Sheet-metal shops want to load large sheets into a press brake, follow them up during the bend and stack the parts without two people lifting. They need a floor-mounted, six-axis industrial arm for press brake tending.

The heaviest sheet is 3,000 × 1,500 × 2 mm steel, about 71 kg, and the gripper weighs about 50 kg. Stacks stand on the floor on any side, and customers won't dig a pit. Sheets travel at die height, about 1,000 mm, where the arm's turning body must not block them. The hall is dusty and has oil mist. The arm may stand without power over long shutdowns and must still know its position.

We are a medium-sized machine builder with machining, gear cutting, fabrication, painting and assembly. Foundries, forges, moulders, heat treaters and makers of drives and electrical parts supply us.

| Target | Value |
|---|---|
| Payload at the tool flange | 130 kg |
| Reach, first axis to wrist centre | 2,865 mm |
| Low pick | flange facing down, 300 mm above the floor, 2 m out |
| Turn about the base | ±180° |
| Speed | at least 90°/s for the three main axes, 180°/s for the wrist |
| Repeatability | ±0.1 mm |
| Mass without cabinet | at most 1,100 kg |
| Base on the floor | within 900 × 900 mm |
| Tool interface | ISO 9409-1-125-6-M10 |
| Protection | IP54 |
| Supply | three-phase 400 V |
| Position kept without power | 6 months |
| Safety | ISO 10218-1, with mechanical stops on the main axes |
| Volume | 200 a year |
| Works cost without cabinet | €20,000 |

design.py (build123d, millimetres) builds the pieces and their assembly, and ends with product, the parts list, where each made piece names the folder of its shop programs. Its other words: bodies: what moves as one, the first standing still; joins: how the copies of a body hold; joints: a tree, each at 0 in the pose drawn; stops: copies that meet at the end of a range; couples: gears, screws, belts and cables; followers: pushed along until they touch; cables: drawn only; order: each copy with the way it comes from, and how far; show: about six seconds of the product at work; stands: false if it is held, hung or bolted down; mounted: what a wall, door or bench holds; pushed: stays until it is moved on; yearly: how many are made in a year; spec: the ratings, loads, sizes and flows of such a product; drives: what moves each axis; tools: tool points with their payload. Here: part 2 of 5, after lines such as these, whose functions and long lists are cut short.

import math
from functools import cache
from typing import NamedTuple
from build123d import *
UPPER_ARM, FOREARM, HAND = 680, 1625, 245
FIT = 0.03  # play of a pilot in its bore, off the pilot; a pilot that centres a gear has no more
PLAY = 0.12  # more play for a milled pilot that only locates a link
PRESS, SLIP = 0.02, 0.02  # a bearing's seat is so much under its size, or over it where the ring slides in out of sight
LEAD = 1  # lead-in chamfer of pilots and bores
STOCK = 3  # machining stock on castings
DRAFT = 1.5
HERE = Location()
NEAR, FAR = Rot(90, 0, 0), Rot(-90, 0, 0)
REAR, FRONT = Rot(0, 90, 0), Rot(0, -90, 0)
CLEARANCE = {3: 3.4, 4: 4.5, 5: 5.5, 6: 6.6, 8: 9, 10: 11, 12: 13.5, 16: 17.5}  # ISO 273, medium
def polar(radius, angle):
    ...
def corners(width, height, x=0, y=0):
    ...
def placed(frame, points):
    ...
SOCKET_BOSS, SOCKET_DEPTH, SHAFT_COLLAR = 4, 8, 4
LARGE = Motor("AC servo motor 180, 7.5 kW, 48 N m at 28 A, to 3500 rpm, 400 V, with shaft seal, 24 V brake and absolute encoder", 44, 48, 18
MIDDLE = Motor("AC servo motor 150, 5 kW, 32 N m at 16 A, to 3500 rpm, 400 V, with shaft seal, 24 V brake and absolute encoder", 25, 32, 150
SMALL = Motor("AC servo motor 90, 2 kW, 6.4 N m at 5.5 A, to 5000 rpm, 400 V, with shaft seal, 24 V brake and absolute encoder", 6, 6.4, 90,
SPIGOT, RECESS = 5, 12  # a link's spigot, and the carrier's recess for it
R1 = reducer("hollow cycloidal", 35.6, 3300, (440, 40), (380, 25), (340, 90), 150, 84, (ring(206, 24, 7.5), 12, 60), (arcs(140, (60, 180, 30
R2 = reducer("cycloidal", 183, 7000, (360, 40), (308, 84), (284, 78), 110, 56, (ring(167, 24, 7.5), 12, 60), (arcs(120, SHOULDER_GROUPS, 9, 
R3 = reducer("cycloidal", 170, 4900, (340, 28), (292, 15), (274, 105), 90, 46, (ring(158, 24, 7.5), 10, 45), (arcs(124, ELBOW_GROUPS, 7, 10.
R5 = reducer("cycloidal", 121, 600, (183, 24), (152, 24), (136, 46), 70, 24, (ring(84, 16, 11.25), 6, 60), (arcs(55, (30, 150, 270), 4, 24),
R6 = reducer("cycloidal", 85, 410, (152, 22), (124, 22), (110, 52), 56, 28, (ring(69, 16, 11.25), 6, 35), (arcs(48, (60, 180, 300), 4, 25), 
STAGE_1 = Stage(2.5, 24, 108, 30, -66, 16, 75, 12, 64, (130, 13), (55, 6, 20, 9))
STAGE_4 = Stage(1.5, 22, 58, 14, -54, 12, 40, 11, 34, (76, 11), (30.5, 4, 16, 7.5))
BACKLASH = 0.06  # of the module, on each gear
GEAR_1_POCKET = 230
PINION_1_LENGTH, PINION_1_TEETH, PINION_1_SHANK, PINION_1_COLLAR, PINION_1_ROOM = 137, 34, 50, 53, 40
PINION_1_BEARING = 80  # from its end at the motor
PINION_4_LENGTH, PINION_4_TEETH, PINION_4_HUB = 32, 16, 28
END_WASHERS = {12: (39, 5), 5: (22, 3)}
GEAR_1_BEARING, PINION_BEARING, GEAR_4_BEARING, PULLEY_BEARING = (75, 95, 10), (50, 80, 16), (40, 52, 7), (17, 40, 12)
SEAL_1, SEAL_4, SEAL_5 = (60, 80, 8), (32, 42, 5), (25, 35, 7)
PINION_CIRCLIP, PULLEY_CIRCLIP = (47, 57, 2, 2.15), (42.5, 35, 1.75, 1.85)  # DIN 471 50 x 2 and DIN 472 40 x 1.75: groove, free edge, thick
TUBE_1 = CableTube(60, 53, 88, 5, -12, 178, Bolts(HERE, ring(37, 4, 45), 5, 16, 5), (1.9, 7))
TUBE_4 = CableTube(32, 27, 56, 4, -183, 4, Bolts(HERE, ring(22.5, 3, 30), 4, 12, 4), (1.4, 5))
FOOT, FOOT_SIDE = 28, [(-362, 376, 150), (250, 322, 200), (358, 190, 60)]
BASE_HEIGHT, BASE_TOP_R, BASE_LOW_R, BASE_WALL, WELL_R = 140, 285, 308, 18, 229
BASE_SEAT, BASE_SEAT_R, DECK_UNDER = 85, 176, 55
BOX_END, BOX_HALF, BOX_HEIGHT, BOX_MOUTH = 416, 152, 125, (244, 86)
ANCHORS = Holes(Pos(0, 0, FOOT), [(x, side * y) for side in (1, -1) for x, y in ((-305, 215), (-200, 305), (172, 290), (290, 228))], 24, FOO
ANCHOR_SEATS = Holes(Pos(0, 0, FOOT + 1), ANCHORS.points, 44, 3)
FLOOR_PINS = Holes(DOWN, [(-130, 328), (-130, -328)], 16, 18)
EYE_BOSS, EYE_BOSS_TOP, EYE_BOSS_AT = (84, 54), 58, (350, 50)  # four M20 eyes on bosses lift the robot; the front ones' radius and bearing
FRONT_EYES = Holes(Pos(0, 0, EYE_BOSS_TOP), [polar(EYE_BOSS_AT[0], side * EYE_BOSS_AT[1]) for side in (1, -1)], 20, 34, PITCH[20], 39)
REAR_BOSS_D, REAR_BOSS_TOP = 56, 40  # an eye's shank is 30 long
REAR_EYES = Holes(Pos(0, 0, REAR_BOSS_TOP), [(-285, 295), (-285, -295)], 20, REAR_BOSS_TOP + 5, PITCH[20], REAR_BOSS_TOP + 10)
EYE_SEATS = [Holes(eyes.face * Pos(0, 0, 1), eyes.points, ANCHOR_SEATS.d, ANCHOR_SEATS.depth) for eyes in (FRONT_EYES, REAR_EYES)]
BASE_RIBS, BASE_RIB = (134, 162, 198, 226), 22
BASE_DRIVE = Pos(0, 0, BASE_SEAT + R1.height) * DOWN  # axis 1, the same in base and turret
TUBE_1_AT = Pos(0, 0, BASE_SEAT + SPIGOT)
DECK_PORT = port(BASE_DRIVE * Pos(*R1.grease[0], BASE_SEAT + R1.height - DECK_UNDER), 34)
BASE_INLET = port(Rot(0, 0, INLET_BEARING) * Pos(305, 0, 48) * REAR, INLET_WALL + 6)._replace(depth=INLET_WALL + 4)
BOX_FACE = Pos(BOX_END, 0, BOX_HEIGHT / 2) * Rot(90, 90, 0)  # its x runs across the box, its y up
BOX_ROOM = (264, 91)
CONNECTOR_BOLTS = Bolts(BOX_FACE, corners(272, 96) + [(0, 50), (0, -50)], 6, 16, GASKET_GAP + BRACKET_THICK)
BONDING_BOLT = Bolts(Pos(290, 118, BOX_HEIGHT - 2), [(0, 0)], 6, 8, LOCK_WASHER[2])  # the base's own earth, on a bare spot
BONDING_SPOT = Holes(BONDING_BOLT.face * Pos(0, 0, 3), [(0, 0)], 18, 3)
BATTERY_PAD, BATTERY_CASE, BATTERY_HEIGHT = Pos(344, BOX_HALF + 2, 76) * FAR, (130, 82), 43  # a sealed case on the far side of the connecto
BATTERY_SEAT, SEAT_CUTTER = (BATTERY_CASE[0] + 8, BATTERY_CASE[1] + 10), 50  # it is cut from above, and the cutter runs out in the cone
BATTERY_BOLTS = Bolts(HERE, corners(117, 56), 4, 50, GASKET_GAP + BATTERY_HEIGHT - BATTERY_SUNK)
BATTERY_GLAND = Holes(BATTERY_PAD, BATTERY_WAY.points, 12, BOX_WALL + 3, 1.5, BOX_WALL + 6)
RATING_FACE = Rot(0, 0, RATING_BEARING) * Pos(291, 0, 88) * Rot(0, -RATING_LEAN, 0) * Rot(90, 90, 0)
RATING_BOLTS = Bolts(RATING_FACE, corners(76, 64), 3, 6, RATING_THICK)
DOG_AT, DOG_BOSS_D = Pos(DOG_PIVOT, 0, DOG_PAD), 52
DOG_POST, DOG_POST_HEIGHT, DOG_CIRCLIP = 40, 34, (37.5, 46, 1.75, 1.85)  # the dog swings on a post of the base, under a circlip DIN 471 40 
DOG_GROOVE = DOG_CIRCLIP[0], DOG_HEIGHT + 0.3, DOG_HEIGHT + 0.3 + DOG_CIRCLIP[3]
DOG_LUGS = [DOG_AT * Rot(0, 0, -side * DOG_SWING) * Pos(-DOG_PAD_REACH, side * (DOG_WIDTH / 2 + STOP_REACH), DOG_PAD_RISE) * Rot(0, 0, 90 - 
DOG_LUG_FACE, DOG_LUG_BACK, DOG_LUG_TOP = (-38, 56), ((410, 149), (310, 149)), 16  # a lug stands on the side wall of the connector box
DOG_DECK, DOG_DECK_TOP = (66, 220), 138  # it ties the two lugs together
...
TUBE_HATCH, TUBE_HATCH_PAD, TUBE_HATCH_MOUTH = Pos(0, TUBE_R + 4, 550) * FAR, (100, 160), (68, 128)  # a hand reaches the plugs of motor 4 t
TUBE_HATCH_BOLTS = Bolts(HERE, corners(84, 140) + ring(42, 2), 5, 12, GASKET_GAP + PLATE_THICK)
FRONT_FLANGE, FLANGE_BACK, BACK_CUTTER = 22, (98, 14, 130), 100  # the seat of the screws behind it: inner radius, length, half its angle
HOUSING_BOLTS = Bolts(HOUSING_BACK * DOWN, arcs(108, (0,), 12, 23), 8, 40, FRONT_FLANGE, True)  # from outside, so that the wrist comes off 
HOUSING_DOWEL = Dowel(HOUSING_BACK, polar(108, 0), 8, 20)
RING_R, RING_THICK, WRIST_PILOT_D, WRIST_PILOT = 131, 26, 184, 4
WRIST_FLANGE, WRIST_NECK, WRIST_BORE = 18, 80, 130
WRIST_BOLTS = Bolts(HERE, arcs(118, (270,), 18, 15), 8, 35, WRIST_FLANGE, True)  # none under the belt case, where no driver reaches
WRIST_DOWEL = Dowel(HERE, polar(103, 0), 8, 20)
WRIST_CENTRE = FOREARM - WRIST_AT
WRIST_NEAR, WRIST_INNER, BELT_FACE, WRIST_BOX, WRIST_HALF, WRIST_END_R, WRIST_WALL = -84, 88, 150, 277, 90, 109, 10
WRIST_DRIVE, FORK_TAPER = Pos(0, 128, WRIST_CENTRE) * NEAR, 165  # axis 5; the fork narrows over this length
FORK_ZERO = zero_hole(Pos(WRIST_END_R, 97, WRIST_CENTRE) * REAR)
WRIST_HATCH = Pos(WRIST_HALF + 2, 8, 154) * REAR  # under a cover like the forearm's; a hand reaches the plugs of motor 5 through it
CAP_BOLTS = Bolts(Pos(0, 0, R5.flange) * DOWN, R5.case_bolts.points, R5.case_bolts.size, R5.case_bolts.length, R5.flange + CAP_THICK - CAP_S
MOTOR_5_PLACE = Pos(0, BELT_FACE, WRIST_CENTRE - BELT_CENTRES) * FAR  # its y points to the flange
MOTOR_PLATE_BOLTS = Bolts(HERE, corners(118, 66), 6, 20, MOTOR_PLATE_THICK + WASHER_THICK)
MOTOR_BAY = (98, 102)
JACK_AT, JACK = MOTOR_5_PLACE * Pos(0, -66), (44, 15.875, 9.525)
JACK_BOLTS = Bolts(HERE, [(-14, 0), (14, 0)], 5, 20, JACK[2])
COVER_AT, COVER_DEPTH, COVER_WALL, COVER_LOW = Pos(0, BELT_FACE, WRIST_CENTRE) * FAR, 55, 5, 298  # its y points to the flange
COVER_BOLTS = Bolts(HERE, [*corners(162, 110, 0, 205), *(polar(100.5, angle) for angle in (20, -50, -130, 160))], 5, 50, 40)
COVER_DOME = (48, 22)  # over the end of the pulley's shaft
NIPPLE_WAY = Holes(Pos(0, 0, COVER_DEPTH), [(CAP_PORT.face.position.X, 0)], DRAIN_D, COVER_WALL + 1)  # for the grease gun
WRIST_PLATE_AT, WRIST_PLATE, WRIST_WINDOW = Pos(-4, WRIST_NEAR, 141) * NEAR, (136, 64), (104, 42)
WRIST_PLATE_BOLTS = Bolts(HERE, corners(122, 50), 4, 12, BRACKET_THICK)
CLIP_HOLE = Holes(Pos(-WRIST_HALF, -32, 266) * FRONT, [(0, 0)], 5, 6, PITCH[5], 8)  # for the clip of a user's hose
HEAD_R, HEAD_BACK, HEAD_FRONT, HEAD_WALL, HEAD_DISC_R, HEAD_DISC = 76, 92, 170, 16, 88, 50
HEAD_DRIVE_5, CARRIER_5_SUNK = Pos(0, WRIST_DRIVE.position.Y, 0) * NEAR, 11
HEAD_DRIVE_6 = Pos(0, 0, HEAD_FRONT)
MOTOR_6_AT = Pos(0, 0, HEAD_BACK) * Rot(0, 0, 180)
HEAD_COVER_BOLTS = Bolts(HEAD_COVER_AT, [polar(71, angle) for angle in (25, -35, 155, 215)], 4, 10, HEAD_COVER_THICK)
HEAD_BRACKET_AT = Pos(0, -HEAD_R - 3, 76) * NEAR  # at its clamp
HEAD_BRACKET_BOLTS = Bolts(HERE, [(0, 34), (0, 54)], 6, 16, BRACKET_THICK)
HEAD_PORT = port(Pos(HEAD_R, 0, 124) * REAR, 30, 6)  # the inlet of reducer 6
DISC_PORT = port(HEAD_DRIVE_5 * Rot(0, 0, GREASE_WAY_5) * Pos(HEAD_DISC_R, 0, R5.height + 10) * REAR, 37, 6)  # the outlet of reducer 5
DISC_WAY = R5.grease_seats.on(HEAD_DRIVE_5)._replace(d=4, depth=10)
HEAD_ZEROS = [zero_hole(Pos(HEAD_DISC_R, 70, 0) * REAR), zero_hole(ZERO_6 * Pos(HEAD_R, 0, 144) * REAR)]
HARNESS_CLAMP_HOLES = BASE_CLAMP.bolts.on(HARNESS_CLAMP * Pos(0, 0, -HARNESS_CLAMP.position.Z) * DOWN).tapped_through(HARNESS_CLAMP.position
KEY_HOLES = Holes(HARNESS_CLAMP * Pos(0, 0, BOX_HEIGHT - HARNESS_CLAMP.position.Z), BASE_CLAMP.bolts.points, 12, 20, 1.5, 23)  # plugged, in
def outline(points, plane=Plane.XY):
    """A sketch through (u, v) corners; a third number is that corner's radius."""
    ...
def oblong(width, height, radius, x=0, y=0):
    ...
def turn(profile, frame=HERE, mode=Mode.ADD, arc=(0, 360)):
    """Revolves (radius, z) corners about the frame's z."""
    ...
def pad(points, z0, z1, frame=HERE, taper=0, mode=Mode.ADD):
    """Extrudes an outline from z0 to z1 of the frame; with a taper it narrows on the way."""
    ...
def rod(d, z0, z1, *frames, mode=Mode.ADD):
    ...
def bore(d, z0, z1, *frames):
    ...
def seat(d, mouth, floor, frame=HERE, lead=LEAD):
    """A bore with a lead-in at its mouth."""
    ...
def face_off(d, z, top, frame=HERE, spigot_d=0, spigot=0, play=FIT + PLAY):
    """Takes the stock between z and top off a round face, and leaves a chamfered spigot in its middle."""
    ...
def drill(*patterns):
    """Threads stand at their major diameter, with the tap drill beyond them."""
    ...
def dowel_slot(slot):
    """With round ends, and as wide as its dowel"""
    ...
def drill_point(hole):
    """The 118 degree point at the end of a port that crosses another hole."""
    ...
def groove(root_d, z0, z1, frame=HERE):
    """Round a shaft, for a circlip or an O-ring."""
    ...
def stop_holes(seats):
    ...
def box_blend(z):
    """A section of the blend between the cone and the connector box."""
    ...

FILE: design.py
@cache
def base_outside():
    foot = [(x, -y, radius) for x, y, radius in FOOT_SIDE] + FOOT_SIDE[::-1]
    with BuildPart() as base:
        pad(foot, -STOCK, FOOT, taper=2)
        fillet(base.edges().group_by(Axis.Z)[-1], 7)
        turn([(0, 20), (BASE_LOW_R + 24, 20), (BASE_LOW_R + 22, FOOT - 1), (BASE_LOW_R, FOOT + 2, 16), (BASE_TOP_R, BASE_HEIGHT, 14), (0, BASE_HEIGHT)])
        with BuildPart() as box:
            pad(oblong(BOX_END + 5 - 150, 2 * BOX_HALF + 4, 10, (BOX_END + 5 + 150) / 2), -STOCK, BOX_HEIGHT, taper=1.2)
            fillet(box.edges().group_by(Axis.Z)[-1], 6)
        for bearing in BASE_RIBS:
            with BuildPart() as rib:
                pad(oblong(130, BASE_RIB + 6, 8, 310), 20, 122, Rot(0, 0, bearing), taper=2)
                pad([(280, 122), (335, 96, 30), (372, 20), (400, 20), (400, 130), (280, 130)], -20, 20, Rot(0, 0, bearing) * NEAR, mode=Mode.SUBTRACT)
        for side in (1, -1):
            with BuildPart() as boss:
                pad(oblong(*EYE_BOSS, 22, EYE_BOSS_AT[0] - 16), 20, EYE_BOSS_TOP, Rot(0, 0, side * EYE_BOSS_AT[1]), taper=2)
                fillet(boss.edges().group_by(Axis.Z)[-1], 4)
        for x, y in REAR_EYES.points:
            turn([(0, 20), (REAR_BOSS_D / 2 + 1, 20), (REAR_BOSS_D / 2, REAR_BOSS_TOP, 4), (0, REAR_BOSS_TOP)], Pos(x, y))
        loft([box_blend(FOOT - 2), box_blend(BOX_HEIGHT - 7)], ruled=True)
        pad(oblong(BATTERY_CASE[0] + 6, 24, 4, BATTERY_PAD.position.X, BATTERY_PAD.position.Y + STOCK - 9), 0, BOX_HEIGHT - 6, taper=1.2)
        pad([(0, -44), (14, -47), (45, 70), (0, 70)], -52, 52, RATING_FACE * FRONT, mode=Mode.SUBTRACT)
        post_r, post = DOG_POST / 2 + STOCK, DOG_POST_HEIGHT + STOCK
        turn([(0, -20), (DOG_BOSS_D / 2 + 1, -20), (DOG_BOSS_D / 2, STOCK), (post_r + 1, STOCK), (post_r, post), (0, post)], DOG_AT)
        pad(oblong(*DOG_DECK, 8, DOG_LUG_BACK[0][0] - DOG_DECK[0] / 2), BOX_HEIGHT - 2, DOG_DECK_TOP, taper=DRAFT)
        for side, lug in zip((1, -1), DOG_LUGS):
            edge = [(x, y, 4) for x, y in placed(lug, [(side * x, 0) for x in DOG_LUG_FACE]) + [(x, side * y) for x, y in DOG_LUG_BACK]][::side]
            middle, top = lug.position.Z, DOG_LUG_TOP
            with BuildPart() as buttress:
                pad(edge, middle, middle + top, taper=DRAFT)
                pad(edge, middle, BOX_HEIGHT - 10, taper=-DRAFT)
                pad([(24, top), (84, top - 24), (84, top)], -90, 90, lug * Rot(90, 90, 0), mode=Mode.SUBTRACT)
        # The well for reducer 1
        top = BASE_SEAT + SPIGOT + STOCK
        turn([(0, BASE_HEIGHT + 1), (WELL_R + 1, BASE_HEIGHT + 1), (WELL_R - 2, BASE_SEAT - 6, 10), (BASE_SEAT_R, BASE_SEAT - 6, 3), (BASE_SEAT_R - 3, BASE_SEAT + STOCK),
              (R1.recess_d / 2 + 4, BASE_SEAT + STOCK), (R1.recess_d / 2 + 3, top), (0, top)], mode=Mode.SUBTRACT)
    return base.part


@cache
def base_room():
    """The hollow under the deck, and the cable way to the connector box."""
    inner, under = BASE_TOP_R - BASE_WALL, BASE_SEAT - 6 - BASE_WALL
    with BuildPart() as room:
        turn([(0, -30), (BASE_LOW_R - 12, -30), (BASE_LOW_R - 14, 10), (inner + 3, BASE_HEIGHT - BASE_WALL, 8), (WELL_R + BASE_WALL, BASE_HEIGHT - BASE_WALL, 8), (WELL_R + BASE_WALL - 3, under, 24),
              (175, under), (165, DECK_UNDER), (TUBE_1.d / 2 - STOCK, DECK_UNDER, 14), (TUBE_1.d / 2 - STOCK, BASE_HEIGHT), (0, BASE_HEIGHT)])
        for bearing in range(30, 360, 60):
            pad(oblong(180, 16, 7, 262), 6, BASE_HEIGHT, Rot(0, 0, bearing), mode=Mode.SUBTRACT)
        pad(oblong(*BOX_ROOM, 14), -144, -22, BOX_FACE)
        pad(oblong(*BOX_MOUTH, 12), -160, 60, BOX_FACE)
    return room.part


def make_base():
    with BuildPart() as base:
        add(base_outside())
        add(base_room(), mode=Mode.SUBTRACT)
        bore(1100, -10, 0)
        pad(corners(400, 200), 0, 10, BOX_FACE, mode=Mode.SUBTRACT)
        with BuildSketch(Plane.XY.offset(BATTERY_PAD.position.Z - BATTERY_SEAT[1] / 2)):
            with Locations((BATTERY_PAD.position.X, BATTERY_PAD.position.Y + SEAT_CUTTER / 2)):
                SlotCenterToCenter(BATTERY_SEAT[0], SEAT_CUTTER)
        extrude(amount=BATTERY_SEAT[1], mode=Mode.SUBTRACT)
        face_off(DOG_BOSS_D + 12, 0, DOG_POST_HEIGHT + 10, DOG_AT, DOG_POST, DOG_POST_HEIGHT)
        groove(*DOG_GROOVE, DOG_AT)
        face_off(2 * BASE_SEAT_R + 4, BASE_SEAT, BASE_SEAT + 12, HERE, R1.recess_d, SPIGOT)
        seat(TUBE_1.d, 0, -45, TUBE_1_AT)
        carrier = R1.carrier_bolts.on(BASE_DRIVE)
        drill(carrier.clear, carrier.sunk(6), TUBE_1.bolts.on(TUBE_1_AT).tapped)
        dowel_slot(R1.dowel.on(BASE_DRIVE).slot)
        drill(ANCHORS, ANCHOR_SEATS, FLOOR_PINS, CONNECTOR_BOLTS.tapped, RATING_BOLTS.tapped, BONDING_SPOT, BONDING_BOLT.tapped)
        drill(*stop_holes(DOG_STOPS), HARNESS_CLAMP_HOLES, KEY_HOLES, BATTERY_BOLTS.on(BATTERY_PAD).tapped, BATTERY_GLAND)
        drill(FRONT_EYES, REAR_EYES, R1.grease_seats.on(BASE_DRIVE), DECK_PORT, BASE_INLET, BASE_ZERO)
        drill(*EYE_SEATS)
    return base.part


def neck(inset):
    """The turret's neck, from the dome up to the shoulder drum; its sides lean in for draft."""
    sections = []
    for x, near, far, low, high in NECK:
        lean, edge = (high - low) * math.tan(math.radians(DRAFT)), NECK_EDGE - inset
        sections.append(outline([(near + inset, low + inset, edge), (far - inset, low + inset, edge), (far - inset - lean, high - inset * 1.1, edge), (near + inset + lean, high - inset * 1.1, edge)], Plane.YZ.offset(x)))
    with BuildPart() as body:
        loft(sections)
    return body.part


def horns():
    """They stand out beside the drum, behind the arm, and carry the stops of axis 2."""
    with BuildPart() as rear:
        loft([SHOULDER_STOPS[0] * outline([(y, z, 3) for y, z in (*((y, 0) for y in edges), *back)], Plane.YZ.offset(x)) for x, edges, *back in REAR_HORN], ruled=True)
        bore(2 * TRACK_R, 0, 80, TURRET_DRIVE)
    with BuildPart() as forward:
        turn(FORWARD_HORN, TURRET_DRIVE, arc=FORWARD_HORN_ARC)
        pad(corners(200, 80), 0, 40, SHOULDER_STOPS[1], mode=Mode.SUBTRACT)
    return rear.part, forward.part


@cache
def turret_outside():
    back = DRUM_FACE - MOTOR_2_FACE - STOCK
    apex, root = TOOTH_TIP - TOOTH_NOSE + TOOTH_NOSE / math.sin(math.radians(TOOTH_FLANK)), SKIRT_R - 15
    half = (apex - root) * math.tan(math.radians(TOOTH_FLANK))
    with BuildPart() as turret:
        turn([(0, SKIRT_LOW - STOCK), (SKIRT_R + 1, SKIRT_LOW - STOCK), (SKIRT_R - 1.5, SKIRT_TOP - 4, 16), (218, SKIRT_TOP + 16, 16), (210, 296, 20), (165, DOME_TOP, 60), (0, DOME_TOP)])
        add(neck(0))
        turn([(0, STOCK), (DRUM_SEAT_R - 1, STOCK), (DRUM_SEAT_R, 0), (DRUM_R, 0), (DRUM_R, -82, 70), (158, -136, 24), (MOTOR_PAD_R + 2, -143, 6), (MOTOR_PAD_R, back), (0, back)], TURRET_DRIVE)
        turn([(0, 220), (70, 220), (MOTOR_PAD_R + 1, MOTOR_1_FACE - 28, 10), (MOTOR_PAD_R, MOTOR_1_FACE + STOCK), (0, MOTOR_1_FACE + STOCK)], PINION_AXIS)
        pad(oblong(*HATCH_PAD, 14), -70, STOCK, TURRET_HATCH)
        pad(oblong(*BRACKET_FOOT, BRACKET_CORNER), -20, STOCK, BRACKET_PAD)
        pad(oblong(64, 44, 6, 0, -22), -40, 20, SPARE_PAD * FAR * Rot(0, 0, 180), taper=2)
        pad([(-root, half), (-apex, 0, TOOTH_NOSE), (-root, -half)], TOOTH_LOW, TOOTH_HIGH)
        pad(oblong(56, 30, 5), -MARK_LUG_HALF, MARK_LUG_HALF, MARK_LUG)
        add(horns())
    return turret.part


@cache
def turret_rooms():
    """Gear room under the deck, reducer room in the drum, and the dry cable chamber between them."""
    seat_z, pilot_r = BASE_SEAT + R1.height, R1.pilot_d / 2
    with BuildPart() as gears:
        turn([(0, 100), (CASE_ROOM_R - STOCK, 100), (CASE_ROOM_R - STOCK, seat_z - STOCK, 2), (pilot_r - STOCK, seat_z - STOCK), (pilot_r - STOCK, seat_z + 20), (pilot_r + 4, seat_z + 24), (pilot_r + 4, 212, 6),
              (152, DECK, 14), (TUBE_1_WAY / 2 - STOCK, DECK), (TUBE_1_WAY / 2 - STOCK, COLLAR_TOP + 6), (0, COLLAR_TOP + 6)])
        turn([(0, 203), (37, 203, 4), (37, DECK - 1, 3), (PINION_WAY / 2 - STOCK, DECK - 1), (PINION_WAY / 2 - STOCK, MOTOR_1_FACE + 40), (0, MOTOR_1_FACE + 40)], PINION_AXIS)
    with BuildPart() as drum:
        pilot_r, motor_r = R2.pilot_d / 2, LARGE.pilot_d / 2 - STOCK
        turn([(0, 40), (pilot_r - STOCK, 40), (pilot_r - STOCK, -20), (pilot_r + 5, -34), (pilot_r + 16, -44, 10), (pilot_r + 16, -80, 30), (135, -112, 20), (motor_r, -116, 6), (motor_r, -190), (0, -190)], TURRET_DRIVE)
    with BuildPart() as chamber:
        add(neck(TURRET_WALL))
        turn([(0, DECK_TOP - 9), (196, DECK_TOP - 9), (196, 288, 14), (160, DOME_TOP - TURRET_WALL, 46), (0, DOME_TOP - TURRET_WALL)])
        turn([(0, 100), (SKIRT_R - 6, 100), (SKIRT_R - 6, 222, 14), (170, DECK_TOP, 20), (COLLAR_D / 2 + 1, DECK_TOP, 4), (COLLAR_D / 2, COLLAR_TOP, 3), (0, COLLAR_TOP)], mode=Mode.SUBTRACT)
        bore(PINION_BEARING[1] + 30, 200, 400, PINION_AXIS)
        with BuildSketch(Plane.XY.offset(200)):
            first, second = (Vector(point) for point in DOME_PORTS.points)
            SlotCenterPoint((first + second) / 2, second, DOME_COLUMN)
        extrude(amount=200, mode=Mode.SUBTRACT)
        bore(2 * DRUM_R - 8, 20, -260, TURRET_DRIVE)
        pad(oblong(*BRACKET_FOOT, BRACKET_CORNER), -20, 0, BRACKET_PAD, mode=Mode.SUBTRACT)
        rod(CABLE_WINDOW_D, -50, 50, BRACKET_PAD)
        pad(oblong(*HATCH_MOUTH, 14), -95, 40, TURRET_HATCH)
    return gears.part, drum.part, chamber.part


def make_turret():
    seat_z = BASE_SEAT + R1.height
    with BuildPart() as turret:
        add(turret_outside())
        for room in turret_rooms():
            add(room, mode=Mode.SUBTRACT)
        bore(2 * SKIRT_R + 10, SKIRT_LOW - 10, SKIRT_LOW)
        bore(2 * CASE_ROOM_R, SKIRT_LOW, seat_z)
        seat(R1.pilot_d, 0, -24, BASE_DRIVE)
        seat(GEAR_1_BEARING[1] + SLIP, DECK, GEAR_1_SEAT)
        seat(SEAL_1[1], GEAR_1_SEAT, SEAL_1_SEAT)
        bore(BELL_FLANGE[0] + 0.5, SEAL_1_SEAT, SEAL_1_SEAT + BELL_FLANGE[1])
        seat(TUBE_1_WAY, SEAL_1_SEAT + BELL_FLANGE[1], COLLAR_TOP + 1)
        face_off(2 * MOTOR_PAD_R + 6, 0, -10, MOTOR_1_AT)
        seat(LARGE.pilot_d, 0, 6, MOTOR_1_AT)
        seat(PINION_RELIEF, MOTOR_1_FACE - 6, PINION_RELIEF_TO, PINION_AXIS)
        bore(PINION_BEARING[1] + SLIP, PINION_SEAT, PINION_RELIEF_TO, PINION_AXIS)
        bore(PINION_WAY, DECK - 3, PINION_SEAT, PINION_AXIS)
        face_off(2 * DRUM_SEAT_R, 0, 10, TURRET_DRIVE)
        seat(R2.pilot_d, 0, -28, TURRET_DRIVE)
        face_off(2 * MOTOR_PAD_R + 6, 0, -10, MOTOR_2_AT)
        seat(LARGE.pilot_d, 0, MOTOR_2_BORE, MOTOR_2_AT)
        pad(corners(HATCH_PAD[0] + 4, HATCH_PAD[1] + 4), 0, 10, TURRET_HATCH, mode=Mode.SUBTRACT)
        pad(corners(BRACKET_FOOT[0] + 4, BRACKET_FOOT[1] + 4), 0, 10, BRACKET_PAD, mode=Mode.SUBTRACT)
        drill(R1.case_bolts.on(BASE_DRIVE).tapped, R2.case_bolts.on(TURRET_DRIVE).tapped, LARGE.bolts.on(MOTOR_1_AT).tapped, LARGE.bolts.on(MOTOR_2_AT).tapped)
        drill(HATCH_BOLTS.tapped, BRACKET_BOLTS.tapped, SPARE_HOLES, *stop_holes(SHOULDER_STOPS), DRUM_PORT, DOME_PORTS, *DRUM_HOLES, *SKIRT_EYES, *TURRET_ZEROS)
    return turret.part


def arm_outline(inset, y):
    """Two hubs and the waist that flows between them."""
    low, high, waist = HUB_2_R - inset, HUB_3_R - inset, WAIST_R + inset
    z = ((low + waist) ** 2 - (high + waist) ** 2 + UPPER_ARM ** 2) / (2 * UPPER_ARM)
    x = math.sqrt((low + waist) ** 2 - z ** 2)
    x0, z0 = x * low / (low + waist), z * low / (low + waist)
    x1, z1 = x * high / (high + waist), UPPER_ARM + (z - UPPER_ARM) * high / (high + waist)
    with BuildSketch(Plane.XZ.offset(-y)) as sketch:
        with BuildLine():
            ThreePointArc((-x0, z0), (0, -low), (x0, z0))
            ThreePointArc((x0, z0), (x - waist, z), (x1, z1))
            ThreePointArc((x1, z1), (0, UPPER_ARM + high), (-x1, z1))
            ThreePointArc((-x1, z1), (waist - x, z), (-x0, z0))
        make_face()
    return sketch.sketch


def arm_side(inset):
    """The arm seen from its front: a crowned outer face, and an inner one that steps out past the forearm."""
    (z0, y0), crown, (z1, y1) = ARM_CROWN
    skirt, inner = ARM_SKIRT - inset, ARM_INNER - inset
    with BuildSketch(Plane.YZ) as sketch:
        with BuildLine():
            ThreePointArc((y0 + inset, z0), (crown[1] + inset, crown[0]), (y1 + inset, z1))
            Polyline((y1 + inset, z1), (inner, z1), (inner, ARM_BEND[1]))
            Spline((inner, ARM_BEND[1]), (skirt, ARM_BEND[0]), tangents=((0, -1), (0, -1)))
            Polyline((skirt, ARM_BEND[0]), (skirt, z0), (y0 + inset, z0))
        make_face()
    return sketch.sketch


def dish(radius, floor, mouth, frame, corner):
    """A drafted hollow with a rounded floor, open toward mouth."""
    turn([(0, floor), (radius, floor, corner), (radius + abs(mouth - floor) * math.tan(math.radians(2 * DRAFT)), mouth), (0, mouth)], frame, Mode.SUBTRACT)


@cache
def arm_outside():
    front_lug = [polar(180, 90 + FRONT_LUG), (*polar(252, 90 + FRONT_LUG), 4), (-196, 172, 10), (-150, 215), (-130, 215), (-130, 110)]
    rear_lug = [polar(200, 90 - REAR_LUG), (*polar(273, 90 - REAR_LUG), 3), (168, 216, 10), (135, 240), (120, 240), (120, 150)]
    ends = [(place * Pos(x, ARM_PARTING - place.position.Y)).position for place in ELBOW_STOPS for x in (-31, 31)]
    block = [(end.X, end.Z, 3) for end in sorted(ends, key=lambda end: -end.X)] + [(*corner, 12) for corner in ELBOW_BLOCK_BACK[::-1]]
    slope, (bow_at, bow_drop, bow_r) = math.tan(math.radians(2 * DRAFT)), HUB_LUG_BACK
    with BuildPart() as arm:
        with BuildPart() as outer:
            extrude(arm_outline(0, ARM_PARTING), 150, taper=DRAFT)
            extrude(arm_side(0), 250, both=True, mode=Mode.INTERSECT)
            fillet(outer.edges().filter_by(lambda edge: edge.bounding_box().max.Y < ARM_PARTING - 10), ARM_EDGE)
        with BuildPart() as inner:
            extrude(Pos(0, ARM_PARTING) * mirror(arm_outline(0, 0), Plane.XZ, mode=Mode.PRIVATE), 70, (0, 1, 0), taper=DRAFT)
            extrude(arm_side(0), 250, both=True, mode=Mode.INTERSECT)
            fillet(inner.edges().filter_by(lambda edge: edge.bounding_box().min.Y > ARM_PARTING + 5), 4)
        for side, top, taper in ((front_lug[::-1], 56, 2 * DRAFT), (rear_lug, 56, 2 * DRAFT), (block, ELBOW_BLOCK_TOP - ARM_PARTING, DRAFT)):
            pad(side, 0, -top, Pos(0, ARM_PARTING) * NEAR, taper=taper)
            pad(side, 0, 8, Pos(0, ARM_PARTING) * NEAR, taper=taper)
        turn([(150, -5), (TRACK_R + 3, -5), (TRACK_R, TRACK_FLOOR, 4), (150, TRACK_FLOOR)], ARM_DRIVE_2, Mode.SUBTRACT, TRACK_ARC)
        loft([HUB_LUG * NEAR * Pos(slope * max(0, -z), 0, z) * outline([(0, -24), (0, top, 2), (bow_at, top - bow_drop, bow_r), (70, -29), (62, -40)])
              for z, top in ((ARM_PARTING - ARM_SKIRT, 13), (4, 13), (44, -8))], ruled=True)
        pad(oblong(24, 54, 5, ARM_BOSS.position.X + 11, ARM_BOSS.position.Z), 0, 52, Pos(0, ARM_PARTING) * NEAR, taper=DRAFT)
        for bracket in ARM_BRACKETS:
            pad(oblong(40, 68, 12, 0, 72), -22, STOCK, bracket, taper=3 * DRAFT)
        dish(DISH_2_R, -DISH_2, 380, NEAR, 12)
        dish(DISH_3_R, -DISH_3, 380, Pos(0, 0, UPPER_ARM) * NEAR, 10)
        turn([(0, 4), (MOTOR_3_PAD_R + 1, 4), (MOTOR_3_PAD_R - 1, -STOCK), (0, -STOCK)], MOTOR_3_AT)
        # The hollows that take the reducers, each with a raised seat and spigot
        for unit, frame, radius in ((R2, ARM_DRIVE_2, R2.case_d / 2 + 4), (R3, ARM_DRIVE_3, R3.pilot_d / 2 + 4)):
            face, edge, spigot = unit.height, unit.carrier_d / 2 + 2, unit.recess_d / 2 + STOCK
            turn([(0, -5), (radius + 2, -5), (radius, face + 3, 4), (edge + 1, face + 3), (edge - 1, face - STOCK), (spigot + 1, face - STOCK), (spigot, face - SPIGOT - STOCK), (0, face - SPIGOT - STOCK)], frame, Mode.SUBTRACT)
        # A boss over the reducer's screw heads braces the end of the skirt
        turn([(158, 56, 3), (190, 56), (190, 84), (157, 84)], ARM_DRIVE_2, arc=(TRACK_ARC[0] - 35, TRACK_ARC[0]))
    return arm.part


@cache
def arm_rooms():
    """The box section between the hubs with its two core windows, and the way for input gear 3."""
    with BuildPart() as room:
        extrude(arm_outline(ARM_WALL + 2, ARM_SKIRT), 220)
        extrude(arm_side(ARM_WALL), 250, both=True, mode=Mode.INTERSECT)
        pad(corners(500, 900, 0, UPPER_ARM / 2), 100, 400, NEAR, mode=Mode.INTERSECT)
        bore(2 * HUB_2_R + 10, 100, 400, NEAR)
        bore(2 * (TRACK_R + ARM_WALL), -10, TRACK_FLOOR + ARM_WALL, ARM_DRIVE_2)
        bore(2 * HUB_3_R - 4, 100, 400, Pos(0, 0, UPPER_ARM) * NEAR)
        for x, z in ARM_WINDOWS:
            turn([(0, 130), (ARM_WINDOW_D / 2 - 4, 130), (ARM_WINDOW_D / 2, 180), (ARM_WINDOW_D / 2, 260), (0, 260)], Pos(x, 0, z) * NEAR)
    with BuildPart() as way:
        radius = INPUT_3_WAY / 2 - STOCK
        turn([(0, 60), (radius - 2, 60), (radius, R3.height - 10), (radius, 155), (radius - 2, 190), (0, 190)], ARM_DRIVE_3)
    return room.part, way.part

def make_upper_arm():
    with BuildPart() as arm:
        add(arm_outside())
        for room in arm_rooms():
            add(room, mode=Mode.SUBTRACT)
        for unit, frame, floor in ((R2, ARM_DRIVE_2, DISH_2), (R3, ARM_DRIVE_3, DISH_3)):
            face_off(unit.carrier_d + 6, unit.height, unit.height - 12, frame, unit.recess_d, SPIGOT, FIT)
            carrier = unit.carrier_bolts.on(frame)
            drill(carrier.clear, carrier.sunk(carrier.size + 6), unit.grease_seats.on(frame))
            dowel_slot(unit.dowel.on(frame).slot)
        face_off(2 * MOTOR_3_PAD_R + 4, 0, -10, MOTOR_3_AT)
        seat(MIDDLE.pilot_d, 0, 6, MOTOR_3_AT)
        bore(INPUT_3_WAY, 0, 60, MOTOR_3_AT)
        for bracket in ARM_BRACKETS:
            pad(corners(44, 72, 0, 72), 0, 10, bracket, mode=Mode.SUBTRACT)
            drill(ARM_BRACKET_BOLTS.on(bracket).tapped)
        drill(MIDDLE.bolts.on(MOTOR_3_AT).tapped, ARM_BOSS_HOLES, *ARM_PORTS, *stop_holes(ELBOW_STOPS), *ARM_EYES, *ARM_ZEROS)
    return arm.part


def elbow_side(inset):
    """The housing seen along axis 3: round below, with a sloping front and a square shoulder behind."""
    with BuildSketch() as sketch:
        Circle(ELBOW_R)
        add(outline([(-ELBOW_R, 0), *ELBOW_SIDE, (ELBOW_REAR, 0)]))
        fillet(sketch.vertices().sort_by_distance((ELBOW_REAR, 120))[0], 6)
        if inset:
            offset(amount=-inset)
    return sketch.sketch


@cache
def elbow_outside():
    with BuildPart() as elbow:
        with BuildPart() as near:
            extrude(NEAR * elbow_side(0), -ELBOW_NEAR, taper=DRAFT)
            fillet(near.edges().group_by(Axis.Y)[0], 12)
        with BuildPart() as far:
            extrude(FAR * mirror(elbow_side(0), Plane.XZ, mode=Mode.PRIVATE), ELBOW_FAR, taper=DRAFT)
            fillet(far.edges().group_by(Axis.Y)[-1], 32)
        turn([(0, 205), (88, 205), (ROOT_R, ELBOW_TOP - 26, 6), (ROOT_R, ELBOW_TOP + STOCK), (0, ELBOW_TOP + STOCK)])
        turn([(0, -10), (ELBOW_COVER_D / 2 + 3, -10), (ELBOW_COVER_D / 2 + 1, STOCK), (0, STOCK)], ELBOW_HATCH)
        pad(oblong(20, OUTLET_FLANGE[0] + 8, 4, OUTLET_AT.position.X + STOCK + 1 - 10, OUTLET_AT.position.Z), 0, OUTLET_FLANGE[0] / 2 + 3 - OUTLET_AT.position.Y, NEAR, taper=1.1)
        front, rear = (end.position.X for end in RIB_ENDS)
        slope = RIB_HALF * math.tan(math.radians(ELBOW_SLOPE))
        with BuildPart() as band:
            pad([(front - slope, RIB_Z - RIB_HALF, 8), (rear, RIB_Z - RIB_HALF, 8), (rear, RIB_Z + RIB_HALF, 8), (front + slope, RIB_Z + RIB_HALF, 8)], 0, -RIB_FACE, NEAR, taper=DRAFT)
            fillet(band.edges().group_by(Axis.Y)[0], 3)
        turn([(0, STOCK), (ELBOW_R + 1, STOCK, 2), (ELBOW_R + 3, 40), (0, 40)], ELBOW_DRIVE, Mode.SUBTRACT)
        pad(corners(80, 110, -ELBOW_R, 45), STOCK, 40, ELBOW_DRIVE, taper=-DRAFT, mode=Mode.SUBTRACT)
        # A flat foot round the drain
        for side in (1, -1):
            pad(oblong(DRAIN_FOOT, 24, 5, 0, DRAIN_AT + 12), 0, side * 60, NEAR, taper=DRAFT)
    return elbow.part


@cache
def elbow_room():
    """The dry room for the harness and, walled off from it, the grease room of reducer 3."""
    wall, radius = -CHAMBER_3 - CHAMBER_WALL, R3.pilot_d / 2 - STOCK
    with BuildPart() as room:
        extrude(Pos(0, ELBOW_FAR - ELBOW_WALL - 3) * NEAR * elbow_side(ELBOW_WALL + 2), ELBOW_FAR - ELBOW_NEAR - 2 * ELBOW_WALL - 3)
        fillet(room.edges().group_by(Axis.Y)[-1], 19)
        turn([(0, wall), (ELBOW_R + 14, wall, 10), (ELBOW_R + 14, 40), (0, 40)], ELBOW_DRIVE, Mode.SUBTRACT)
        pad(oblong(*CONNECTOR_BOSS[:2], 8), -CONNECTOR_BOSS[2], 0, WRIST_CONNECTOR_AT, mode=Mode.SUBTRACT)
        turn([(0, ELBOW_TOP - 46), (220, ELBOW_TOP - 46), (220, ELBOW_TOP), (0, ELBOW_TOP)], mode=Mode.SUBTRACT)
        turn([(0, -CHAMBER_3), (radius, -CHAMBER_3, 3), (radius, STOCK + 1), (R3.pilot_d / 2 - 8, 60), (0, 60)], ELBOW_DRIVE)
        turn([(0, -30), (ELBOW_HATCH_D / 2, -30), (ELBOW_HATCH_D / 2, STOCK + 1), (ELBOW_HATCH_D / 2 - 4, 40), (0, 40)], ELBOW_HATCH)
        rod(ROOT_PILOT_D - 12, 200, ELBOW_TOP + 30)
        rod(DRAIN_D, -ELBOW_R - 30, 30 - ELBOW_R)
    return room.part


def make_elbow_housing():
    with BuildPart() as elbow:
        add(elbow_outside())
        add(elbow_room(), mode=Mode.SUBTRACT)
        face_off(2 * ELBOW_R, 0, 10, ELBOW_DRIVE)
        seat(R3.pilot_d + PLAY, 0, -R3.pilot - 3, ELBOW_DRIVE)
        face_off(ELBOW_COVER_D + 10, 0, 10, ELBOW_HATCH)
        face_off(2 * ROOT_R + 6, 0, 10, ROOT)
        seat(ROOT_PILOT_D + PLAY, 0, -ROOT_PILOT - 4, ROOT)
        pad(corners(OUTLET_FLANGE[0] + 16, 140), 0, 10, OUTLET_AT, mode=Mode.SUBTRACT)
        bore(OUTLET_WAY, -30, 0, OUTLET_AT)
        drill(R3.case_bolts.on(ELBOW_DRIVE).tapped, ELBOW_HATCH_BOLTS.tapped, ROOT_BOLTS.on(ROOT).tapped, ROOT_DOWEL.on(ROOT).below)
        drill(OUTLET_BOLTS.on(OUTLET_AT).tapped, WRIST_CONNECTOR_BOLTS.on(WRIST_CONNECTOR_AT).tapped, ELBOW_PORT, ELBOW_ZERO)
    return elbow.part


def bulge(inset, top):
    """The blister that covers motor 4, under the tube's front end."""
    def section(z, out, half):
        out, half = out - inset, half - inset
        return outline([(0, -half - 4), (1.5 - out, -half, 19 - inset), (-out, 0, 60), (1.5 - out, half, 19 - inset), (0, half + 4)], Plane.XY.offset(z))

    with BuildPart() as body:
        loft([section(BULGE_FROM + inset, 68, 42), section(BULGE_FULL + inset / 4, BULGE_OUT, BULGE_HALF), section(top, BULGE_OUT, BULGE_HALF)], ruled=True)
    return body.part


def drafted_flange(radius, z0, z1):
    """A round flange whose upper face falls away to both sides of the parting, y = 0."""
    fall = (radius + 1) * math.tan(math.radians(1.2))
    with BuildPart() as flange:
        rod(2 * radius, z0, z1 + fall + 1)
        extrude(outline([(-radius - 1, z0), (radius + 1, z0), (radius + 1, z1), (0, z1 + fall), (-radius - 1, z1)], Plane.YZ), radius + 1, both=True, mode=Mode.INTERSECT)
    return flange.part


@cache
def tube_outside():
    low, front = -ROOT_PILOT, TUBE_LENGTH
    with BuildPart() as tube:
        add(drafted_flange(ROOT_R, -STOCK, ROOT_FLANGE + 1))
        turn([(0, low), (ROOT_PILOT_D / 2 + STOCK, low), (ROOT_PILOT_D / 2 + STOCK, 0), (TUBE_R + 12, 20), (TUBE_R, 38, 20), (TUBE_R, front - 40, 10), (112, front - 30, 5), (HOUSING_R, front - 12, 10), (HOUSING_R, front + STOCK), (0, front + STOCK)])
        add(bulge(0, front - 8))
        pad(oblong(TUBE_HATCH_PAD[0] + 3, TUBE_HATCH_PAD[1] + 3, 13), -40, STOCK, TUBE_HATCH, taper=DRAFT)
        for z in TUBE_BOSSES:
            turn([(0, -18), (18, -18), (12, 0, 3), (0, 0.5)], TUBE_BOSS_HOLES.face * Pos(-z, 0))
    return tube.part


@cache
def tube_room():
    radius = TUBE_R - TUBE_WALL
    with BuildPart() as room:
        turn([(0, -40), (TUBE_MOUTH_R, -40), (TUBE_MOUTH_R, 10), (radius, 50), (radius, TUBE_LENGTH - 70), (TUBE_MOUTH_R, TUBE_LENGTH - 30), (TUBE_MOUTH_R, TUBE_LENGTH + 40), (0, TUBE_LENGTH + 40)])
        add(bulge(BULGE_WALL, TUBE_LENGTH + 20))
        pad(oblong(*TUBE_HATCH_MOUTH, 14), -40, 40, TUBE_HATCH)
    return room.part


def make_forearm_tube():
    front = Pos(0, 0, TUBE_LENGTH + HOUSING_LENGTH)
    with BuildPart() as tube:
        add(tube_outside())
        add(tube_room(), mode=Mode.SUBTRACT)
        face_off(2 * ROOT_R + 6, 0, -12, HERE, ROOT_PILOT_D, ROOT_PILOT)
        turn([(100, ROOT_FLANGE), (ROOT_R + 5, ROOT_FLANGE), (ROOT_R + 5, ROOT_FLANGE + 8), (100, ROOT_FLANGE + 8)], mode=Mode.SUBTRACT)
        face_off(2 * HOUSING_R + 6, TUBE_LENGTH - HOUSING_LIP - 0.5, TUBE_LENGTH + 10, HERE, HOUSING_PILOT_D, HOUSING_LIP + 0.5)
        pad(corners(TUBE_HATCH_PAD[0] + 8, TUBE_HATCH_PAD[1] + 8), 0, 10, TUBE_HATCH, mode=Mode.SUBTRACT)
        inner, length, half = FLANGE_BACK
        with BuildSketch(Plane.XY.offset(TUBE_LENGTH - FRONT_FLANGE - length)):
            SlotArc(CenterArc((0, 0), inner + BACK_CUTTER / 2, -half, 2 * half), BACK_CUTTER)
        extrude(amount=length, mode=Mode.SUBTRACT)
        drill(ROOT_BOLTS.clear, ROOT_DOWEL.above, HOUSING_BOLTS.on(front).clear, HOUSING_DOWEL.on(front).below, TUBE_BOSS_HOLES, TUBE_HATCH_BOLTS.on(TUBE_HATCH).tapped)
    return tube.part


def belt_outline(inset, low):
    """Round about axis 5 and narrower toward motor 5, in the frame of the belt cover."""
    radius, half = WRIST_END_R - inset, WRIST_HALF - inset
    x, y = polar(radius, 4)
    with BuildSketch() as sketch:
        with BuildLine():
            ThreePointArc((-x, y), (0, -radius), (x, y))
            Polyline((x, y), (half, FORK_TAPER), (half, low - inset), (-half, low - inset), (-half, FORK_TAPER), (-x, y))
        make_face()
        fillet(sketch.vertices().group_by(Axis.Y)[-1], 26 - inset)
        fillet(sketch.vertices().filter_by_position(Axis.Y, FORK_TAPER - 1, FORK_TAPER + 1), 200)
    return sketch.sketch


@cache
def wrist_outside():
    near, far, inner = WRIST_NEAR - STOCK - 1, BELT_FACE + STOCK + 2, WRIST_INNER - STOCK - 1
    side = [(near, 92, 10), (near, WRIST_BOX + 1, 16), (-15, WRIST_BOX + 9, 30), (inner, WRIST_BOX - 2, 14), (inner, WRIST_CENTRE + 120), (far, WRIST_CENTRE + 120), (far, 136, 10), (WRIST_NECK, 92, 10)]
    with BuildPart() as wrist:
        for way in (1, -1):
            extrude(outline(side, Plane.YZ) if way > 0 else mirror(outline(side, Plane.YZ), Plane.YZ, mode=Mode.PRIVATE), WRIST_END_R + 4, (way, 0, 0), taper=1.1)
        with BuildPart(mode=Mode.INTERSECT):
            extrude(COVER_AT * Pos(0, 0, 20) * belt_outline(0, WRIST_CENTRE - 60), -280)
        fillet(wrist.edges().filter_by(lambda edge: abs(edge.center().X) > WRIST_HALF - 2 and edge.bounding_box().max.Y < inner - 30), 8)
        add(Rot(0, 0, 90) * drafted_flange(RING_R, -STOCK, WRIST_FLANGE + 1))
        rod(WRIST_PILOT_D + 2 * STOCK, -WRIST_PILOT + 1, 0)
        half = WRIST_NECK
        pad([(half, half - 2, 36), (0, half, 400), (-half, half - 2, 36), (-half, 2 - half, 36), (0, -half, 400), (half, 2 - half, 36)], 10, 110)
        pad(oblong(TUBE_HATCH_PAD[0] + 3, TUBE_HATCH_PAD[1] + 3, 13), -10, STOCK, WRIST_HATCH, taper=DRAFT)
    return wrist.part


@cache
def wrist_room():
    """Bays for motor 5 and reducer 5, and the cable way up the neck."""
    low, high = 104, WRIST_BOX - WRIST_WALL - 1
    with BuildPart() as room:
        rod(WRIST_BORE, -40, 125)
        pad([(WRIST_NEAR + 8, low, 10), (WRIST_NECK - 6, low, 10), (BELT_FACE - 22, 138, 8), (BELT_FACE - 22, high, 8), (WRIST_INNER, high - 4, 30), (60, high - 4, 30), (-15, high + 6, 30), (WRIST_NEAR + 8, high, 10)],
            WRIST_WALL - WRIST_HALF + 2, WRIST_HALF - WRIST_WALL - 2, Rot(90, 90, 0))
        pad(oblong(*MOTOR_BAY, 8), -40, 40, MOTOR_5_PLACE)
        pad(oblong(*WRIST_WINDOW, 8), -20, 40, WRIST_PLATE_AT)
        pad(oblong(*TUBE_HATCH_MOUTH, 14), -24, 40, WRIST_HATCH)
        pad(oblong(124, 44, 14, 0, 126), -50, 40, COVER_AT)
        flange_r, nose_r = R5.case_d / 2 + 1 - STOCK, R5.pilot_d / 2 - STOCK
        turn([(0, -66), (flange_r, -66), (flange_r, R5.flange - STOCK), (nose_r, R5.flange - STOCK), (nose_r, 70), (0, 70)], WRIST_DRIVE)
    return room.part


def make_wrist_body():
    with BuildPart() as wrist:
        add(wrist_outside())
        add(wrist_room(), mode=Mode.SUBTRACT)
        pad(corners(300, 700), 0, 10, MOTOR_5_PLACE, mode=Mode.SUBTRACT)
        pad(corners(300, 230, 0, 190), -WRIST_NEAR, 10 - WRIST_NEAR, NEAR, mode=Mode.SUBTRACT)
        pad(corners(TUBE_HATCH_PAD[0] + 8, TUBE_HATCH_PAD[1] + 8), 0, 10, WRIST_HATCH, mode=Mode.SUBTRACT)
        face_off(2 * WRIST_END_R + 8, WRIST_DRIVE.position.Y - WRIST_INNER, 50, WRIST_DRIVE)
        seat(R5.case_d + 2, WRIST_DRIVE.position.Y - BELT_FACE, R5.flange, WRIST_DRIVE)
        seat(R5.pilot_d + PLAY, R5.flange, 50, WRIST_DRIVE)
        face_off(2 * RING_R + 6, 0, -12, HERE, WRIST_PILOT_D, WRIST_PILOT - 1)
        turn([(106, WRIST_FLANGE), (RING_R + 5, WRIST_FLANGE), (RING_R + 5, WRIST_FLANGE + 8), (106, WRIST_FLANGE + 8)], mode=Mode.SUBTRACT)
        drill(WRIST_BOLTS.clear, WRIST_DOWEL.above, CAP_BOLTS.on(WRIST_DRIVE).tapped_through(16), MOTOR_PLATE_BOLTS.on(MOTOR_5_PLACE).tapped)
        drill(JACK_BOLTS.on(JACK_AT).tapped, COVER_BOLTS.on(COVER_AT).tapped, WRIST_PLATE_BOLTS.on(WRIST_PLATE_AT).tapped, TUBE_HATCH_BOLTS.on(WRIST_HATCH).tapped, FORK_ZERO, CLIP_HOLE)
    return wrist.part


@cache
def belt_cover_outside():
    with BuildPart() as cover:
        extrude(Pos(0, 0, -STOCK) * belt_outline(0, COVER_LOW), COVER_DEPTH + STOCK, taper=2)
        fillet(cover.edges().group_by(Axis.Z)[-1], 11)
        radius, top = COVER_DOME[0] / 2, COVER_DEPTH + COVER_DOME[1]
        turn([(0, COVER_DEPTH - 1), (radius + 2, COVER_DEPTH - 1), (radius, top, 8), (0, top)])
    return cover.part


@cache
def belt_cover_room():
    """It leaves a boss for each screw."""
    with BuildPart() as room:
        extrude(Pos(0, 0, -STOCK) * belt_outline(COVER_WALL + 1, COVER_LOW), COVER_DEPTH + STOCK - COVER_WALL, taper=2)
        fillet(room.edges().group_by(Axis.Z)[-1], 6)
        radius, top = COVER_DOME[0] / 2 - COVER_WALL, COVER_DEPTH + COVER_DOME[1] - COVER_WALL
        turn([(0, COVER_DEPTH - COVER_WALL - 1), (radius + 2, COVER_DEPTH - COVER_WALL - 1), (radius, top, 3), (0, top)])
        for x, y in COVER_BOLTS.points:
            outward = math.degrees(math.atan2(y if y < WRIST_END_R else 0, x))
            pad(oblong(30, 16, 7.5, 7), COVER_DEPTH, -STOCK - 1, Pos(x, y) * Rot(0, 0, outward), taper=1.5, mode=Mode.SUBTRACT)
    return room.part


def make_belt_cover():
    """A deep lid on liquid gasket."""
    with BuildPart() as cover:
        add(belt_cover_outside())
        add(belt_cover_room(), mode=Mode.SUBTRACT)
        pad(corners(300, 900), -10, 0, mode=Mode.SUBTRACT)
        drill(COVER_BOLTS.clear, COVER_BOLTS.sunk(COVER_DEPTH - COVER_BOLTS.grip), NIPPLE_WAY)
    return cover.part


@cache
def head_outside():
    carrier = HEAD_DRIVE_5.position.Y - R5.height
    with BuildPart() as head:
        turn([(0, HEAD_BACK - STOCK), (HEAD_R - 4, HEAD_BACK - STOCK), (HEAD_R, HEAD_BACK + 4, 4), (HEAD_R, HEAD_FRONT + STOCK), (0, HEAD_FRONT + STOCK)])
        with BuildPart() as disc:
            with BuildSketch(Plane.XZ.offset(STOCK - HEAD_DISC)):
                Circle(HEAD_DISC_R)
                Polygon(polar(HEAD_DISC_R, 22), (30, 160), (-30, 160), polar(HEAD_DISC_R, 158), align=None)
            extrude(amount=HEAD_DISC - carrier - 2 * STOCK)
            for side in (-100, 100):
                pad([(carrier + 8, HEAD_DISC_R - 8), (carrier + 8, 175), (30, 175), (60, 150)], 0, side, Rot(90, 90, 0), taper=-DRAFT, mode=Mode.SUBTRACT)
        rod(R5.recess_d + 2 * STOCK, R5.height - SPIGOT - STOCK, R5.height, HEAD_DRIVE_5)
        pad(oblong(30, 46, 6, 0, 44), -10, STOCK, HEAD_BRACKET_AT)
    return head.part


@cache
def head_room():
    """The input side of reducer 6."""
    pilot_r, motor_r, floor = R6.pilot_d / 2 - STOCK, SMALL.pilot_d / 2 - STOCK, HEAD_BACK + HEAD_WALL + 4
    with BuildPart() as room:
        turn([(0, HEAD_BACK - 30), (motor_r, HEAD_BACK - 30), (motor_r, floor), (pilot_r - 3, floor, 8), (pilot_r, HEAD_FRONT - R6.pilot), (pilot_r, HEAD_FRONT + 30), (0, HEAD_FRONT + 30)])
    return room.part


def make_wrist_head():
    with BuildPart() as head:
        add(head_outside())
        add(head_room(), mode=Mode.SUBTRACT)
        face_off(2 * HEAD_R + 6, 0, 10, HEAD_DRIVE_6)
        seat(R6.pilot_d, 0, -R6.pilot - 2, HEAD_DRIVE_6)
        pad(corners(240, 200, 0, HEAD_DISC - 100), -100, HEAD_BACK, mode=Mode.SUBTRACT)
        seat(SMALL.pilot_d, 0, HEAD_WALL + 6, MOTOR_6_AT)
        face_off(2 * HEAD_FRONT, R5.height, R5.height - 12, HEAD_DRIVE_5, R5.recess_d, SPIGOT)
        pad(corners(34, 50, 0, 44), 0, 10, HEAD_BRACKET_AT, mode=Mode.SUBTRACT)
        carrier = R5.carrier_bolts.on(HEAD_DRIVE_5)
        drill(carrier.clear, carrier.sunk(CARRIER_5_SUNK), R5.dowel.on(HEAD_DRIVE_5).above, R6.case_bolts.on(HEAD_DRIVE_6).tapped, SMALL.bolts.on(MOTOR_6_AT).tapped)
        drill(HEAD_COVER_BOLTS.tapped, HEAD_BRACKET_BOLTS.on(HEAD_BRACKET_AT).tapped, HEAD_PORT, R5.grease_seats.on(HEAD_DRIVE_5), DISC_PORT, *HEAD_ZEROS)
        drill_point(DISC_PORT)
        drill(DISC_WAY)
    return head.part


# ================================================================ turned, milled and hobbed pieces
def gear_outline(module, teeth, z):
    """Involute teeth of 20 degrees, one of them on +x."""
    pitch_r = module * teeth / 2
    base_r, tip_r, root_r = pitch_r * math.cos(math.radians(20)), pitch_r + module, pitch_r - 1.25 * module

    def roll(radius):
        pressure = math.acos(min(base_r / radius, 1))
        return math.degrees(math.tan(pressure) - pressure)

    half = math.degrees((math.pi / 2 - BACKLASH) * module / (2 * pitch_r)) + roll(pitch_r)
    low = max(base_r, root_r)
    flank = [(radius, half - roll(radius)) for radius in (low, (low + pitch_r) / 2, pitch_r, tip_r)]
    edges = []
    for middle in (360 * k / teeth for k in range(teeth)):
        rising, falling = ([polar(radius, middle + side * angle) for radius, angle in flank] for side in (-1, 1))
        roots = [polar(root_r, middle + angle) for angle in (-flank[0][1], flank[0][1], 360 / teeth - flank[0][1])]
        lines = [(rising[-1], falling[-1]), roots[1:]] + ([(roots[0], rising[0]), (falling[0], roots[1])] if low > root_r else [])
        edges += [Edge.make_spline([Vector(point) for point in side]) for side in (rising, falling)] + [Edge.make_line(*line) for line in lines]
    return Pos(0, 0, z) * Face(Wire(edges))


def teeth(module, count, z0, z1):
    """Hobs the blank between z0 and z1."""
    with BuildPart() as gaps:
        rod(module * (count + 6), z0, z1)
        extrude(gear_outline(module, count, z0), z1 - z0, (0, 0, 1), mode=Mode.SUBTRACT)
    add(gaps.part, mode=Mode.SUBTRACT)


def keyway(motor, z0, z1):
    """DIN 6885, on +x."""
    pad(corners(motor.keyway_to, motor.key[0], motor.keyway_to / 2), z0, z1, mode=Mode.SUBTRACT)


def pinion_1_profile():
    """Inner and outer contour, each from z = 0 at the motor."""
    bore_r, tip_r, step = LARGE.shaft_d / 2, STAGE_1.module * (STAGE_1.pinion_teeth + 2) / 2, LARGE.shaft - SHAFT_COLLAR + 1
    shank_r, collar, toothed, end = PINION_1_SHANK / 2 + 0.005, PINION_1_BEARING + PINION_BEARING[2], PINION_1_LENGTH - PINION_1_TEETH, PINION_1_LENGTH
    return ([(bore_r + 0.5, 0), (bore_r, 0.5), (bore_r, step), (PINION_1_ROOM / 2, step), (PINION_1_ROOM / 2, end - 0.5), (PINION_1_ROOM / 2 + 0.5, end)],
            [(shank_r - 1.3, 0), (shank_r - 0.3, 1), (shank_r - 0.3, PINION_1_BEARING - 8), (shank_r, PINION_1_BEARING - 7), (shank_r, collar), (PINION_1_COLLAR / 2, collar), (PINION_1_COLLAR / 2, toothed), (tip_r, toothed), (tip_r, end)])


def pinion_4_profile():
    bore_r, tip_r, toothed, end = SMALL.shaft_d / 2, STAGE_4.module * (STAGE_4.pinion_teeth + 2) / 2, PINION_4_LENGTH - PINION_4_TEETH, PINION_4_LENGTH
    return ([(bore_r + 0.5, 0), (bore_r, 0.5), (bore_r, end - 0.5), (bore_r + 0.5, end)],
            [(PINION_4_HUB / 2 - 0.5, 0), (PINION_4_HUB / 2, 0.5), (PINION_4_HUB / 2, toothed), (tip_r, toothed), (tip_r, end)])


def centre_gear_profile(stage):
    """A hub for the ball bearing on one side, a seat for the reducer's input sleeve on the other."""
    tip_r, hub_r, seat_r = stage.module * (stage.gear_teeth + 2) / 2, stage.hub_d / 2 + 0.005, stage.sleeve_flange[0] / 2
    land = stage.hub - (GEAR_1_BEARING if stage is STAGE_1 else GEAR_4_BEARING)[2]
    pocket = [(seat_r, stage.web + 3), (GEAR_1_POCKET / 2, stage.web + 3), (GEAR_1_POCKET / 2, stage.width)] if stage is STAGE_1 else [(seat_r, stage.width - 0.3), (seat_r + 0.3, stage.width)]
    return ([(stage.bore / 2 + 0.3, -stage.hub), (stage.bore / 2, 0.3 - stage.hub), (stage.bore / 2, stage.web), (seat_r, stage.web), *pocket],
            [(hub_r - 0.5, -stage.hub), (hub_r, 0.5 - stage.hub), (hub_r, -land), (hub_r + 1.5, -land), (hub_r + 1.5, 0), (tip_r, 0), (tip_r, stage.width)])


def blank(profile):
    inner, outer = profile
    turn(outer + inner[::-1])


PINION_GROOVE = PINION_CIRCLIP[0], PINION_1_BEARING - PINION_CIRCLIP[3], PINION_1_BEARING


def make_axis_1_pinion():
    """Its bearing sits between a collar and a circlip, and goes in and out with the motor."""
    with BuildPart() as pinion:
        blank(pinion_1_profile())
        groove(*PINION_GROOVE)
        keyway(LARGE, 0, PINION_1_LENGTH)
        teeth(STAGE_1.module, STAGE_1.pinion_teeth, PINION_1_LENGTH - PINION_1_TEETH, PINION_1_LENGTH)
    return pinion.part


def make_axis_4_pinion():
    with BuildPart() as pinion:
        blank(pinion_4_profile())
        keyway(SMALL, 0, PINION_4_LENGTH)
        teeth(STAGE_4.module, STAGE_4.pinion_teeth, PINION_4_LENGTH - PINION_4_TEETH, PINION_4_LENGTH)
    return pinion.part


def centre_gear(stage):
    with BuildPart() as gear:
        blank(centre_gear_profile(stage))
        drill(stage.bolts.clear, stage.bolts.sunk(stage.web - stage.bolts.grip))
        teeth(stage.module, stage.gear_teeth, 0, stage.width)
    return gear.part


def make_axis_1_centre_gear():
    return centre_gear(STAGE_1)


def make_axis_4_centre_gear():
    return centre_gear(STAGE_4)


def end_washer_profile(size):
    d, thick = END_WASHERS[size]
    return [(CLEARANCE[size] / 2, 0), (CLEARANCE[size] / 2, thick)], [(d / 2, 0), (d / 2, thick - 0.5), (d / 2 - 0.5, thick)]


def make_large_end_washer():
    with BuildPart() as washer:
        blank(end_washer_profile(LARGE.end_screw))
    return washer.part


def make_small_end_washer():
    with BuildPart() as washer:
        blank(end_washer_profile(SMALL.end_screw))
    return washer.part


def cable_tube_profile(tube):
    """It keeps the cables off the reducer's input sleeve, and the grease off the cables."""
    radius, inner, flange_r = (tube.d - FIT) / 2, tube.bore / 2, tube.flange_d / 2
    low, high = ((LEAD, LEAD), tube.lead_in) if tube.high > tube.flange else (tube.lead_in, None)
    neck = [(radius, tube.flange), (radius, tube.high - high[1]), (radius - high[0], tube.high)] if high else []
    return ([(inner + 0.5, tube.low), (inner, tube.low + 0.5), (inner, tube.high - 0.5), (inner + 0.5, tube.high)],
            [(radius - low[0], tube.low), (radius, tube.low + low[1]), (radius, 0), (flange_r, 0), (flange_r, tube.flange), *neck])


def cable_tube(tube):
    with BuildPart() as liner:
        blank(cable_tube_profile(tube))
        groove(*tube.groove)
        drill(tube.bolts.clear)
    return liner.part


def make_axis_1_cable_tube():
    return cable_tube(TUBE_1)


def make_axis_4_cable_tube():
    return cable_tube(TUBE_4)


def bell_mouth_profile():
    """The flare is an arc of BELL_FLARE between the inner contour's last two points."""
    (flange_d, flange), (room_d, room), radius, throat_r = BELL_FLANGE, BELL_ROOM, (TUBE_1_WAY - PLAY) / 2, BELL_THROAT / 2
    return ([(room_d / 2 + LEAD, 0), (room_d / 2, LEAD), (room_d / 2, room), (throat_r + LEAD, room), (throat_r, room + LEAD), (throat_r, BELL_HEIGHT - BELL_FLARE), (throat_r + BELL_FLARE, BELL_HEIGHT)],
            [(flange_d / 2, 0), (flange_d / 2, flange), (radius, flange), (radius, BELL_HEIGHT - 0.5), (radius - 0.5, BELL_HEIGHT)])


def make_axis_1_bell_mouth():
    """It caps the end of tube 1 and goes round with the turret, so that the leads bend over plastic. The seal keeps it in."""
    inner, outer = bell_mouth_profile()
    with BuildPart() as bush:
        blank((inner[:-2] + [(BELL_THROAT / 2, BELL_HEIGHT, BELL_FLARE)], outer))
    return bush.part
